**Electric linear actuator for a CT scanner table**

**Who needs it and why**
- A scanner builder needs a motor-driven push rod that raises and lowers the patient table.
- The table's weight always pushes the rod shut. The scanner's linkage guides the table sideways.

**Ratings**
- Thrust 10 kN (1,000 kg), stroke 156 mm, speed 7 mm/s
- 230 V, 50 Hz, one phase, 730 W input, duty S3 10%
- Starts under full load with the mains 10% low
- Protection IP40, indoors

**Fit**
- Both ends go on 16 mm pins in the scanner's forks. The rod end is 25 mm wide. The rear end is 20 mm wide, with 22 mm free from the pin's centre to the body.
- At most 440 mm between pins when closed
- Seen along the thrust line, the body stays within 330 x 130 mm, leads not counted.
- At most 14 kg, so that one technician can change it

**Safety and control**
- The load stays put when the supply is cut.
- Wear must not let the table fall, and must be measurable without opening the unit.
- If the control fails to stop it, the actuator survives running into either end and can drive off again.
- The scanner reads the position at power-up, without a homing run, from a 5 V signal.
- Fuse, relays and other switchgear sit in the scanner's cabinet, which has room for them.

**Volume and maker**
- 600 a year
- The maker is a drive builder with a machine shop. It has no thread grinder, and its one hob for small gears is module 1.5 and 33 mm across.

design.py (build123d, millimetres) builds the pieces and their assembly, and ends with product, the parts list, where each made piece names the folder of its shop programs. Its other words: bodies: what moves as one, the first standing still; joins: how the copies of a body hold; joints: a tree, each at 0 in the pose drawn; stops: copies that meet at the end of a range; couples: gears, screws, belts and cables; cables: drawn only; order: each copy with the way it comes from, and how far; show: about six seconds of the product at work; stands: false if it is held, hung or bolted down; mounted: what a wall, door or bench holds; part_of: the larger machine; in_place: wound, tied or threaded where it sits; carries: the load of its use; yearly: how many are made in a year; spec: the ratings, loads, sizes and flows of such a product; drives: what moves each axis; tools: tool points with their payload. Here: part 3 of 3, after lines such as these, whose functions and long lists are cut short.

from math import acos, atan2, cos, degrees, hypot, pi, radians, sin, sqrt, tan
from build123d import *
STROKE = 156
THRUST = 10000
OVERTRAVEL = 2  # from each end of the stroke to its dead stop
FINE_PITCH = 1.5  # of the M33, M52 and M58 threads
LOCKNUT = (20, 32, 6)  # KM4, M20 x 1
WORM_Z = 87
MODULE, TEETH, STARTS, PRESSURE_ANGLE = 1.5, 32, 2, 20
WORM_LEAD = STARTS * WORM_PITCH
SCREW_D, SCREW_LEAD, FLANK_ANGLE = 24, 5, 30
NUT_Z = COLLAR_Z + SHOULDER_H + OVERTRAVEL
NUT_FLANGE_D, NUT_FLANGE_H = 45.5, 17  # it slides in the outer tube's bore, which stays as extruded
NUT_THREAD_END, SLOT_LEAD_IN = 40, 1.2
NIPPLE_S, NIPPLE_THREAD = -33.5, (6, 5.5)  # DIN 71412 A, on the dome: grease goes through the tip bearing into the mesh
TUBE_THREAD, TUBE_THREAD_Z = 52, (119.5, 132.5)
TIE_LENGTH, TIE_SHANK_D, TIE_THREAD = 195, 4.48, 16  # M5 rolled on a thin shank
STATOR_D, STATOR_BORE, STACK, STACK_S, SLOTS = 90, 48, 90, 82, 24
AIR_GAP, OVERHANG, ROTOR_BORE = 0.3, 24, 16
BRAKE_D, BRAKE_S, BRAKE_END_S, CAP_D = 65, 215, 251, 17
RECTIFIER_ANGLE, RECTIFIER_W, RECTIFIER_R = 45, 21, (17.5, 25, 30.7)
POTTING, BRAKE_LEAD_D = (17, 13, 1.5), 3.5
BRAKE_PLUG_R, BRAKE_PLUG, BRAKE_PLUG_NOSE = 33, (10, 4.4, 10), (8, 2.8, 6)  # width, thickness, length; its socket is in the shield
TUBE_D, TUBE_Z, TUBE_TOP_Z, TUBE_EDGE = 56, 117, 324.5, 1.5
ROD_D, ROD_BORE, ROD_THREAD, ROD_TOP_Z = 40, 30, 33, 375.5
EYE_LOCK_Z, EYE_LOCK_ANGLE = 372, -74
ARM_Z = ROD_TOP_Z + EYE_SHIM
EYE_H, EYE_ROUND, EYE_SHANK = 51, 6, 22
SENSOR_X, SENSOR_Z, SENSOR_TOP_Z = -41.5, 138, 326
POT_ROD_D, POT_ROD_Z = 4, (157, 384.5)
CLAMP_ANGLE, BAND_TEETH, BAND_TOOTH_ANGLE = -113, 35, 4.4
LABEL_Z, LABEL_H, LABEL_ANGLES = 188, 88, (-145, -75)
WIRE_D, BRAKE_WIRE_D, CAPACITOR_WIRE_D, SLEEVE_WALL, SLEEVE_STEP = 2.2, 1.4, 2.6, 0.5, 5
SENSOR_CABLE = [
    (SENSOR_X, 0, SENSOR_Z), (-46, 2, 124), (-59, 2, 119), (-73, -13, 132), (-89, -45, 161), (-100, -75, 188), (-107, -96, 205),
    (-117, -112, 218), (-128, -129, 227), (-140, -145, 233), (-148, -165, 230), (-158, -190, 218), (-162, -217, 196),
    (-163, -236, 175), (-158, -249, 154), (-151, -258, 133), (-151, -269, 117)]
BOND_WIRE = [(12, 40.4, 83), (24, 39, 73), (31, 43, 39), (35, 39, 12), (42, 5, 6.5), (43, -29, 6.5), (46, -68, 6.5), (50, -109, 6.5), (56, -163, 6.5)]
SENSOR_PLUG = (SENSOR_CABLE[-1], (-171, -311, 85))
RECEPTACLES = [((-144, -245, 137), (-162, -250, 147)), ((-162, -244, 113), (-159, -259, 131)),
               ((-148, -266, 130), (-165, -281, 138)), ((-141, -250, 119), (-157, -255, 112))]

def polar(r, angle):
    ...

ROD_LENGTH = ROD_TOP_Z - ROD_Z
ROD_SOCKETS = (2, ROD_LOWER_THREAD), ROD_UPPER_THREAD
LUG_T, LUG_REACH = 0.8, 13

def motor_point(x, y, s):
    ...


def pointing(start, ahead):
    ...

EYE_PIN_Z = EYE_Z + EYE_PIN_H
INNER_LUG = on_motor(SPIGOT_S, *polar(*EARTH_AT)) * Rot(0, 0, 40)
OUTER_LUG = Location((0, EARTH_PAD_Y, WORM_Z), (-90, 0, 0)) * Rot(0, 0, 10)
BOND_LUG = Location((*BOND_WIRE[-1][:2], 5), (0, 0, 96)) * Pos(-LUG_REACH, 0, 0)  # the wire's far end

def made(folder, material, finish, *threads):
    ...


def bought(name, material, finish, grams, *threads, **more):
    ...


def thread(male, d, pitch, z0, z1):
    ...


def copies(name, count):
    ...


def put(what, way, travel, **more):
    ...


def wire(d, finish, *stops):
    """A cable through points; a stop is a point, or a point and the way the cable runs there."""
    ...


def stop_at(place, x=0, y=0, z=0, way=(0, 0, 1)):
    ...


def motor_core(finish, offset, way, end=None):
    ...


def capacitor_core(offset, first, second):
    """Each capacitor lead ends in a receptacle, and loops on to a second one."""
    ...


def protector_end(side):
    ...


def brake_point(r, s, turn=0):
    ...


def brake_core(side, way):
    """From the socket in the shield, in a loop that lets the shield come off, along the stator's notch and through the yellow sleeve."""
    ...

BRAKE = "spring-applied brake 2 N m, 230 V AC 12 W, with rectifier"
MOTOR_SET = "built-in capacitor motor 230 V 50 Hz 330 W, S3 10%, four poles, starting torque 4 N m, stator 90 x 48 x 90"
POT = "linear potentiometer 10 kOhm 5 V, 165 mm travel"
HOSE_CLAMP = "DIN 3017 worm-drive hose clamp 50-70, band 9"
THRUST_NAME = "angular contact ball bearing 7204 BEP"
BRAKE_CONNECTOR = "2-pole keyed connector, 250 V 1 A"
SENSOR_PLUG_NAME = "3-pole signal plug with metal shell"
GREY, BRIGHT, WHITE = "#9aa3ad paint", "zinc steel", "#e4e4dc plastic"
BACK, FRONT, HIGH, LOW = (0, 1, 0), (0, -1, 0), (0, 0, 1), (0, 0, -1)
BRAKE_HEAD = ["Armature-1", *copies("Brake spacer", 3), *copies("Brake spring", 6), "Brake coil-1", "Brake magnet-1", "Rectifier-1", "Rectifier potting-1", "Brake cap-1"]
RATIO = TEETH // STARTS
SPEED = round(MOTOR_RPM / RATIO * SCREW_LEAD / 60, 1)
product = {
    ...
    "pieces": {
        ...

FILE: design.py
        "Main nut": made("main_nut", "phosphor bronze", "bronze", thread(True, ROD_THREAD, FINE_PITCH, NUT_FLANGE_H + 3, NUT_THREAD_END)),
        "Safety nut": made("safety_nut", "phosphor bronze", "bronze"),
        "Push tube": made("push_tube", "structural steel S355", "aluminium",
                          thread(False, ROD_THREAD, FINE_PITCH, *ROD_SOCKETS[0]),
                          thread(False, ROD_THREAD, FINE_PITCH, *[ROD_LENGTH - z for z in ROD_SOCKETS[1]])),
        "Eye shim": made("eye_shim", "stainless steel 304", "stainless steel"),
        "Sensor arm": made("sensor_arm", "stainless steel 304", "stainless steel"),
        "Rod eye": made("rod_eye", "steel C45", BRIGHT, thread(True, ROD_THREAD, FINE_PITCH, -EYE_SHANK, -9)),
        "Outer tube": made("outer_tube", "aluminium 6063-T6", "aluminium", thread(True, TUBE_THREAD, FINE_PITCH, *[z - TUBE_Z for z in TUBE_THREAD_Z])),
        "Guide bush": made("guide_bush", "acetal (POM)", "light grey plastic"),
        "Mouth ring": made("mouth_ring", "acetal (POM)", "light grey plastic"),
        "Sensor carrier": made("sensor_carrier", "aluminium 6063-T6", "aluminium"),
        "Worm shaft": made("worm_shaft", "case-hardening steel 16MnCr5", "steel"),
        "Bearing retainer": made("bearing_retainer", "mild steel S235", BRIGHT),
        "Motor housing": made("motor_housing", "aluminium 6063-T6", "aluminium"),
        "Bearing shield": made("bearing_shield", "aluminium 6061-T6", "aluminium"),
        "Rear plate": made("rear_plate", "aluminium 6061-T6", GREY),
        "Brake cover": made("brake_cover", "stainless steel 304", "stainless steel"),

        "Tie screw": made("tie_screw", "bolt steel 23MnB4", BRIGHT, thread(True, 5, 0.8, -TIE_LENGTH, TIE_THREAD - TIE_LENGTH)),
        "Stator": bought(MOTOR_SET, "electrical steel M400-50A", "dark grey paint", 2240),
        "Winding": bought(MOTOR_SET, "copper", "copper", 1050),
        "Rotor": bought(MOTOR_SET, "electrical steel M400-50A", "steel", 1020),
        "Thermal protector": bought("bimetal thermal protector 250 V 5 A, opens at 105 C", "PBT-GF30", WHITE, 2),
        "Brake magnet": bought(BRAKE, "steel", "#96968f paint", 390),
        "Brake coil": bought(BRAKE, "copper", "copper", 85),
        "Armature": bought(BRAKE, "steel", BRIGHT, 95),
        "Friction plate": bought(BRAKE, "steel", BRIGHT, 55),
        "Brake disc": bought(BRAKE, "bakelite", "#5a4630 plastic", 13),
        "Brake hub": bought(BRAKE, "steel", "blackened steel", 18),
        "Brake spacer": bought(BRAKE, "steel", BRIGHT, 1.5),
        "Brake spring": bought(BRAKE, "spring steel", "steel", 0.4),
        "Brake cap": bought(BRAKE, "PA6", "light grey plastic", 0.6),
        "Rectifier": bought(BRAKE, "PBT-GF30 V0", "#1c2028 plastic", 6),
        "Rectifier potting": bought(BRAKE, "resin", "#b9b79b plastic", 0.5),
        "Potentiometer": bought(POT, "PBT-GF30", WHITE, 28),
        "Sensor rod": bought(POT, "stainless steel 303", "stainless steel", 22, thread(True, POT_ROD_D, 0.7, POT_ROD_Z[1] - POT_ROD_Z[0], POT_ROD_Z[1] - POT_ROD_Z[0] - 15)),
        "Thrust bearing inner": bought(THRUST_NAME, "bearing steel 100Cr6", "steel", 35),
        "Thrust bearing outer": bought(THRUST_NAME, "bearing steel 100Cr6", "steel", 75),
        "Front bearing inner": {"bought": "BEARING 6203"},
        "Front bearing outer": {"bought": "BEARING 6203"},
        "Rear bearing inner": {"bought": "BEARING 6201"},
        "Rear bearing outer": {"bought": "BEARING 6201"},
        "Tip bearing": bought("drawn-cup needle roller bearing HK 1010", "bearing steel 100Cr6", "steel", 4),
        "Grease nipple": bought("DIN 71412 grease nipple A M6", "steel", BRIGHT, 3, thread(True, NIPPLE_THREAD[0], 1, -NIPPLE_THREAD[1], 0)),
        "Eye bush": bought("ISO 3547 wrapped bush 16 x 18 x 25", "phosphor bronze", "bronze", 11),
        "Mount bush": bought("ISO 3547 wrapped bush 16 x 18 x 20", "phosphor bronze", "bronze", 9),
        "Bearing O-ring": {"bought": "ORING 32x1.5"},
        "Shaft seal": bought("DIN 3760 shaft seal 24 x 35 x 7", "rubber NBR", "black rubber", 6),
        "Wiper": bought("press-in rod wiper 40 x 44 x 2.2", "rubber NBR", "light grey rubber", 1),
        "Clutch spring": bought("disc spring 50 x 25.4 x 2.5, free height 3.9", "spring steel", "blackened steel", 28),
        "Support ring": bought("DIN 988 shim ring 20 x 28 x 1", "steel", "steel", 2.4),
        "Stop pin": bought("ISO 8752 spring pin 6 x 26", "spring steel", "blackened steel", 3.6),
        "Bearing shim": bought("DIN 988 shim ring 37 x 47 x 1", "steel", "steel", 5),
        "Stator pin": bought("ISO 8752 spring pin 3 x 6", "spring steel", "blackened steel", 0.2),
        "Spring washer": {"bought": "DIN137 M4"},
        "Wave washer": bought("bearing preload wave washer 26.5 x 31.5, free height 3", "spring steel", "blackened steel", 0.6),
        "Locknut": bought("DIN 981 locknut KM4, M20 x 1", "steel", "steel", 20, thread(False, LOCKNUT[0], 1, 0, LOCKNUT[2])),
        "Wheel key": bought("DIN 6885 key A 6 x 6 x 16", "steel C45", "steel", 4),
        "Brake key": bought("DIN 6885 key A 3 x 3 x 8", "steel C45", "steel", 0.5),
        "Bearing circlip": bought("DIN 471 circlip 17 x 1", "spring steel", "blackened steel", 1, flexible=True),
        "Hub circlip": bought("DIN 471 circlip 10 x 1", "spring steel", "blackened steel", 0.4, flexible=True),
        "Clamp band": bought(HOSE_CLAMP, "stainless steel 304", "stainless steel", 11, flexible=True),
        "Clamp case": bought(HOSE_CLAMP, "stainless steel 304", "stainless steel", 5),
        "Clamp screw": bought(HOSE_CLAMP, "stainless steel 304", "stainless steel", 7),
        "Retainer screw": {"bought": "ISO4762 M4x10"},
        "Earth screw": {"bought": "ISO4762 M4x8"},
        "Brake screw": {"bought": "ISO4762 M3x40", "finish": BRIGHT},
        "Cover screw": {"bought": "ISO4762 M3x6", "finish": BRIGHT},
        "Sensor screw": {"bought": "TAPPING 4.2x9.5"},
        "Set screw": {"bought": "ISO4026 M4x5", "finish": BRIGHT},
        "Mount set screw": {"bought": "ISO4026 M4x6"},
        "Upper rod nut": {"bought": "ISO4032 M4"},
        "Lower rod nut": {"bought": "ISO4035 M4"},
        "Safety pin": {"bought": "ISO2338 4x8"},
        "Shield dowel": {"bought": "ISO2338 3x10"},
        "Ring terminal": bought("DIN 46234 ring terminal M4", "copper", "tin", 0.8),
        "Motor grommet": bought("slide-in cable grommet 14 x 5.5", "rubber NBR", "grey rubber", 0.8),
        "Capacitor grommet": bought("slide-in cable grommet 10 x 5", "rubber NBR", "grey rubber", 0.9),
        "Brake socket": bought(BRAKE_CONNECTOR + ", panel socket", "PA6 V0", "#1c2028 plastic", 0.5),
        "Brake plug": bought(BRAKE_CONNECTOR + ", plug", "PA6 V0", "#1c2028 plastic", 0.7),
        "Motor sleeve": bought("insulating sleeving 9 x 0.5", "silicone", "#e6cc12 plastic", 6, flexible=True),
        "Capacitor sleeve": bought("insulating sleeving 7 x 0.5", "silicone", "clear", 8, flexible=True),
        "Motor plug": bought("6-way keyed latching plug, pitch 6.35, 250 V 10 A", "PA6 V0", WHITE, 7),
        "Sensor plug": bought(SENSOR_PLUG_NAME, "PBT-GF30", "#1c2028 plastic", 12),
        "Plug shell": bought(SENSOR_PLUG_NAME, "brass C260", "nickel", 3),
        "Plug screw": bought(SENSOR_PLUG_NAME, "steel", "nickel", 0.1),
        "Receptacle": bought("insulated receptacle 6.3 x 0.8, 250 V", "PA6 V0", "#cfd0c0 plastic", 1.4),
        "Bundle tie": bought("cable tie 3.6", "PA6", WHITE, 0.4, flexible=True),
        "Wire tie": bought("cable tie 2.5", "PA6", WHITE, 0.1, flexible=True),
        "Relief tie": bought("cable tie 2.5, round six cores", "PA6", WHITE, 0.1, flexible=True),
        "Rating label": bought("self-adhesive label 88 x 34", "PET", "white plastic", 0.5, flexible=True),
    },
    "bodies": {
        "frame": ["Gear housing-1"],
        "rod": ["Push tube-1", "Main nut-1", "Safety nut-1", "Safety pin-1", "Eye shim-1", "Sensor arm-1", "Rod eye-1", "Eye bush-1", "Set screw-1",
                "Sensor rod-1", "Lower rod nut-1", "Upper rod nut-1"],
        "spindle": ["Lead screw-1", "Worm wheel-1", "Wheel key-1", "Locknut-1", *copies("Thrust bearing inner", 2),
                    "Clutch hub-1", "Clutch plate-1", "Clutch spring-1", "Support ring-1", "Stop collar-1", "Stop pin-1"],
        "rotor": ["Worm shaft-1", "Rotor-1", "Front bearing inner-1", "Rear bearing inner-1", "Bearing circlip-1", "Brake key-1",
                  "Brake hub-1", "Hub circlip-1", "Brake disc-1"],
    },
    "joins": [
        ["Mount bush-1", "Rear mount-1", "press"], ["Eye bush-1", "Rod eye-1", "press"], ["Tip bearing-1", "Gear housing-1", "press"],
        ["Shaft seal-1", "Gear housing-1", "press"], ["Stator-1", "Motor housing-1", "press"], ["Rotor-1", "Worm shaft-1", "press"],
        ["Front bearing inner-1", "Worm shaft-1", "press"], ["Rear bearing inner-1", "Worm shaft-1", "press"],
        *[[ring, "Lead screw-1", "press"] for ring in copies("Thrust bearing inner", 2)],
        ["Safety pin-1", "Main nut-1", "press"], ["Shield dowel-1", "Bearing shield-1", "press"], ["Brake socket-1", "Bearing shield-1", "press"],
        ["Brake plug-1", "Brake socket-1", "press"], ["Stop pin-1", "Lead screw-1", "press"], ["Stop pin-1", "Stop collar-1", "press"],
        ["Bearing circlip-1", "Worm shaft-1", "snap"], ["Hub circlip-1", "Worm shaft-1", "snap"],
        *[[clamp, held, "clamp"] for clamp in copies("Clamp band", 2) for held in ("Outer tube-1", "Sensor carrier-1")],
        *[[case, band, "weld"] for case, band in zip(copies("Clamp case", 2), copies("Clamp band", 2))],
        ["Motor grommet-1", "Motor sleeve-1", "press"], ["Capacitor grommet-1", "Capacitor sleeve-1", "press"],
        ["Bearing O-ring-1", "Rear bearing outer-1", "press"], ["Wiper-1", "Mouth ring-1", "press"],
        ["Thermal protector-1", "Winding-1", "glue"], ["Rating label-1", "Outer tube-1", "glue"], ["Stator pin-1", "Motor housing-1", "press"],
        # Thread locker, as on the screws of brake and cover and the set screws. Both tubes and the locknut are tightened on their shoulders first;
        # the outer tube's joint holds 150 N m against the clutch's 34
        ["Outer tube-1", "Gear housing-1", "glue"], ["Push tube-1", "Main nut-1", "glue"], ["Locknut-1", "Lead screw-1", "glue"],
        ["Mount ring-1", "Gear housing-1", "glue"], ["Lower rod nut-1", "Sensor rod-1", "glue"], ["Upper rod nut-1", "Sensor rod-1", "glue"],
    ],
    "joints": [
        {"name": "stroke", "type": "slide", "on": "frame", "moves": "rod", "at": [0, 0, TUBE_TOP_Z], "axis": [0, 0, 1], "range": [-OVERTRAVEL, STROKE + OVERTRAVEL]},
        {"name": "screw", "type": "hinge", "on": "frame", "moves": "spindle", "at": [0, 0, WORM_Z], "axis": [0, 0, -1]},
        {"name": "motor", "type": "hinge", "on": "frame", "moves": "rotor", "at": list(motor_point(0, 0, STACK_S)), "axis": [0, -1, 0]},
    ],
    "couples": [
        {"follows": "screw", "drive": "stroke", "ratio": 360 / SCREW_LEAD, "between": ["Lead screw-1", "Main nut-1"]},
        {"follows": "motor", "drive": "screw", "ratio": RATIO, "starts": STARTS, "between": ["Worm shaft-1", "Worm wheel-1"]},
    ],
    "stops": [{"joint": "stroke", "at": -OVERTRAVEL, "between": ["Main nut-1", "Gear housing-1"]},
              {"joint": "stroke", "at": STROKE + OVERTRAVEL, "between": ["Main nut-1", "Stop collar-1"]}],
    # Running: 10 kN ask 21.5 N m of the screw (friction 0.12), and through 16:1 at 72% 2.0 N m of the motor, drag included; it is rated 2.3.
    # From rest: 24.9 N m (friction 0.15) and 54% ask 3.0 N m; the motor starts with 4.0, or 3.2 at 10% under voltage. 4.0 N m break away 13 kN.
    # Mesh: run in on the test stand, the hollow flanks bed in by 0.2 and bear over 10 mm. 950 N on 1.8 teeth give 400 MPa at 1.4 m/s; the bronze bears 425.
    # Holding: the screw locks itself; without any friction the load would put 0.5 N m on the 2 N m brake.
    # The scanner stops it on the sensor's signal. On a dead stop the clutch slips: 6.0 kN on two faces at a radius of 18.8 give 27 N m, or 34 from rest.
    #   That is 16 kN at most on the housing's shoulder and 9 kN on the collar; backing off takes 14 and 25 N m, of the 34 that the motor starts with, or 28 on low mains.
    "drives": [{"joint": "stroke", "by": ["Stator-1", "Rotor-1"], "rated": THRUST, "peak": 1.3 * THRUST, "speed": SPEED, "brake": True}],
    "tools": [{"on": "Rod eye-1", "at": [0, 0, EYE_PIN_Z], "payload_kg": 1000}],
    # Supply: 230 V, 50 Hz, 3.7 A from the scanner, through its fuse, stop button and interlocked direction relays, at the white plug.
    #   Motor: common (through the thermal protector), up and down, 0.75 mm2 each in the yellow sleeve; earth to its own screw in the flange.
    #   The lugs' seats, the flange's face, the rear plate where shield and cover bear on it, and the motor housing's bore and end faces stay bare,
    #   so that stator, shield, brake and cover are earthed through them.
    #   A tie behind each grommet takes a pull off the cores.
    #   Capacitors, in the scanner: two orange leads in the clear sleeve, each to two receptacles, one pair for the 25 uF run capacitor,
    #   the other for a 40 uF start capacitor with its own cut-out. The start draws 12 A for 0.2 s.
    #   Brake: 230 V, 0.05 A, on two cores of its own, 0.5 mm2, which a second contact of either direction relay puts on the mains; they run
    #   from the white plug's last two ways to the socket in the shield, and on by plug and grey lead to the rectifier. It closes whenever the supply is cut.
    # Signal: 5 V, 0.5 mA from the scanner at the black plug; plus, wiper and minus of the potentiometer in the grey cable.
    # Bond: from the gear housing to the scanner's frame.
    "cables": [
        motor_core("#9ab01e plastic", -1.5 * WIRE_D, 0, stop_at(INNER_LUG, LUG_REACH, 0, 1.7, (1, 0, 0))),
        motor_core("black plastic", -0.5 * WIRE_D, 1),
        motor_core("#1c2440 plastic", 0.5 * WIRE_D, 4),
        motor_core("black plastic", 1.5 * WIRE_D, 2, protector_end(-1)),
        wire(WIRE_D, "black plastic", protector_end(1), (motor_point(30, 24, STACK_S - OVERHANG - 2), LOW), (motor_point(30, 16, STACK_S - OVERHANG), (0, -0.5, -1))),
        brake_core(-1, 3), brake_core(1, 5),
        *capacitor_core(-1.35, 1, (0, 1)), *capacitor_core(1.35, 2, (2, 3)),
        wire(6, "#7f8f9e plastic", (SENSOR_CABLE[0], LOW), *SENSOR_CABLE[1:-1], stop_at(pointing(*SENSOR_PLUG))),
        wire(BRAKE_LEAD_D, "#56607a plastic", (brake_point(RECTIFIER_R[2], 241), Vector(brake_point(1, 0.8)) - Vector(brake_point(0, 1))), (brake_point(36, 236), BACK),
             (brake_point(BRAKE_PLUG_R + 0.4, 228), BACK), (brake_point(BRAKE_PLUG_R, BRAKE_S + BRAKE_PLUG[2]), BACK)),
        wire(2.8, "#8c8452 plastic", stop_at(OUTER_LUG, LUG_REACH, 0, 1.7, (1, 0, 0)), *BOND_WIRE[1:-1], stop_at(BOND_LUG, LUG_REACH, 0, 1.7, (-1, 0, 0))),
    ],
    "order": [
        {"put": ["Gear housing-1"]},
        put("Tip bearing-1", FRONT, 80), put("Shaft seal-1", FRONT, 30), put("Grease nipple-1", BACK, 15),
        # The outer tube is screwed home while it is empty; the nuts then slide down its ribs, and the free screw is wound up through them
        put("Outer tube-1", HIGH, 30),
        {"group": "nuts", "steps": [{"put": ["Main nut-1"]}, put("Safety nut-1", LOW, 15), put("Safety pin-1", FRONT, 15)]},
        put("@nuts", HIGH, 215),
        # Screw, ribs and both 7204 take 20 g of lithium grease with MoS2; the clutch's faces take the gear's grease.
        # Hub, wheel and spring are first tried on a mandrel, to choose the plate with which they slip at 26 to 28 N m
        {"group": "spindle", "steps": [
            {"put": ["Lead screw-1"]}, put(["Thrust bearing inner-2", "Thrust bearing outer-2"], LOW, 70), put("Wheel key-1", (1, 0, 0), 20),
            put("Clutch hub-1", LOW, 55), put("Worm wheel-1", LOW, 50), put("Clutch plate-1", LOW, 35), put("Clutch spring-1", LOW, 30),
            put("Support ring-1", LOW, 30), put(["Thrust bearing inner-1", "Thrust bearing outer-1"], LOW, 25), put("Locknut-1", LOW, 10)]},
        put("@spindle", LOW, 320, lead=SCREW_LEAD, at=[0, 0, NUT_Z]),
        {"group": "mount", "steps": [{"put": ["Rear mount-1"]}, put("Mount bush-1", FRONT, 30), put("Bearing shim-1", HIGH, 20)]},
        put("@mount", LOW, 45), put("Mount set screw-1", BACK, 15), put("Mount ring-1", LOW, 65),
        put("Stop collar-1", HIGH, 20), put("Stop pin-1", (1, 0, 0), 30),
        # The wheel's chamber is packed with 25 g of synthetic worm-gear grease before the worm is wound in; the nipple tops it up
        {"group": "rotor", "steps": [
            {"put": ["Worm shaft-1"]}, put(["Front bearing inner-1", "Front bearing outer-1"], FRONT, 200), put("Bearing circlip-1", FRONT, 190),
            put("Rotor-1", FRONT, 160), put(["Rear bearing inner-1", "Rear bearing outer-1"], FRONT, 35)]},
        put("@rotor", FRONT, 80, lead=WORM_LEAD, at=list(motor_point(0, 0, 0))),
        put("Bearing retainer-1", HIGH, 90, path=[[0, -4, 0], [0, 0, 90]]), put("Ring terminal-1", FRONT, 10), put(copies("Spring washer", 4), FRONT, 10),
        put([*copies("Retainer screw", 3), "Earth screw-1"], FRONT, 15),
        put("Ring terminal-2", BACK, 10), put("Spring washer-5", BACK, 10), put("Earth screw-2", BACK, 15), put("Ring terminal-3", HIGH, 10),
        # The earth core lies loose from its lug. The stator's cores, still without plugs, are threaded with it through grommets and sleeves,
        # and drawn out taut as the stator goes on, so that none is pinched; the ties are closed in the last 30 mm
        put(["Motor grommet-1", "Capacitor grommet-1"], FRONT, 15),
        {"put": ["Motor sleeve-1", "Capacitor sleeve-1"], "in_place": "threaded"}, {"put": ["Relief tie-1", "Wire tie-4"], "in_place": "tied"},
        {"group": "stator", "steps": [{"put": ["Motor housing-1"]}, put(["Stator-1", "Winding-1"], BACK, 160), put("Thermal protector-1", BACK, 25),
                                      put("Stator pin-1", LOW, 15)]},
        put("@stator", FRONT, 195),
        put("Wave washer-1", FRONT, 30),
        {"group": "shield", "steps": [{"put": ["Bearing shield-1"]}, put("Shield dowel-1", FRONT, 15), put("Bearing O-ring-1", BACK, 10),
                                      put("Brake socket-1", BACK, 15)]},
        put("@shield", FRONT, 40), put("Rear plate-1", FRONT, 20), put(copies("Tie screw", 4), FRONT, 205),
        put("Friction plate-1", FRONT, 25), put("Brake key-1", (1, 0, 0), 20, path=[[4, 0, 0], [0, -20, 0]]), put("Brake hub-1", FRONT, 20),
        put("Hub circlip-1", FRONT, 10), put("Brake disc-1", FRONT, 20), put(BRAKE_HEAD, FRONT, 25), put(copies("Brake screw", 3), FRONT, 45),
        put("Brake plug-1", FRONT, 45), put("Brake cover-1", FRONT, 30), put(copies("Cover screw", 3), FRONT, 15),
        # The ribs hold the nut while the push tube is tightened on it; its bore takes 15 g of the screw's grease, and is refilled with the eye off
        put("Push tube-1", HIGH, 215), put("Guide bush-1", HIGH, 90),
        {"group": "mouth", "steps": [{"put": ["Mouth ring-1"]}, put("Wiper-1", HIGH, 10)]},
        put("@mouth", HIGH, 70),
        put(["Set screw-2", "Set screw-4"], FRONT, 10), put(["Set screw-3", "Set screw-5"], BACK, 10),
        # Eye and arm are tightened on their shim before the sensor is there; the sensor's rod is then led up through the arm, and its foot swung in
        {"group": "eye", "steps": [{"put": ["Rod eye-1"]}, put("Eye bush-1", FRONT, 30), put("Sensor arm-1", LOW, 25), put("Eye shim-1", LOW, 25)]},
        put("@eye", HIGH, 30), put("Set screw-1", (*polar(1, EYE_LOCK_ANGLE), 0), 10),
        {"group": "sensor", "steps": [
            {"put": ["Sensor carrier-1"]}, put(["Potentiometer-1", "Sensor rod-1"], HIGH, 190), put(copies("Sensor screw", 2), HIGH, 15), put("Lower rod nut-1", HIGH, 15)]},
        put("@sensor", (-1, 0, 0), 30, turn={"at": [SENSOR_X - POT_ROD_D, 0, ARM_Z], "axis": BACK, "angle": 2}, path=[[0, 0, -10], [-30, 0, 0]]),
        # Band, case and screw go on as one: the band is opened, led through the carrier and screwed shut
        {"put": copies("Clamp band", 2), "in_place": "threaded"},
        *[put([f"Clamp case-{k}", f"Clamp screw-{k}"], (*polar(1, CLAMP_ANGLE), 0), 20) for k in (1, 2)], put("Upper rod nut-1", HIGH, 10),
        put("Motor plug-1", LOW, 30), put(["Sensor plug-1", "Plug shell-1", "Plug screw-1"], FRONT, 30),
        *[put(end, (Vector(ahead) - Vector(start)).normalized(), 30) for end, (start, ahead) in zip(copies("Receptacle", 4), RECEPTACLES)],
        {"put": ["Bundle tie-1", *copies("Wire tie", 3)], "in_place": "tied"},
        put("Rating label-1", (*polar(1, sum(LABEL_ANGLES) / 2), 0), 20),
    ],
    "show": [{"move": {"stroke": STROKE}, "seconds": 3, "steady": True}, {"move": {"stroke": 0}, "seconds": 3, "steady": True}],
    "carries": [{"on": ["Eye bush-1"], "newtons": THRUST}],
    "stands": False,
    "mounted": ["Rear mount-1"],
    "part_of": "CT scanner",
    "spec": {
        "grams": 12300,
        "volts": 230, "watts": 730, "ip": 40,
        "loads": [{"on": "Rod eye-1", "newtons": THRUST, "way": [0, 0, -1], "at": [0, 0, EYE_PIN_Z]}],
    },
}
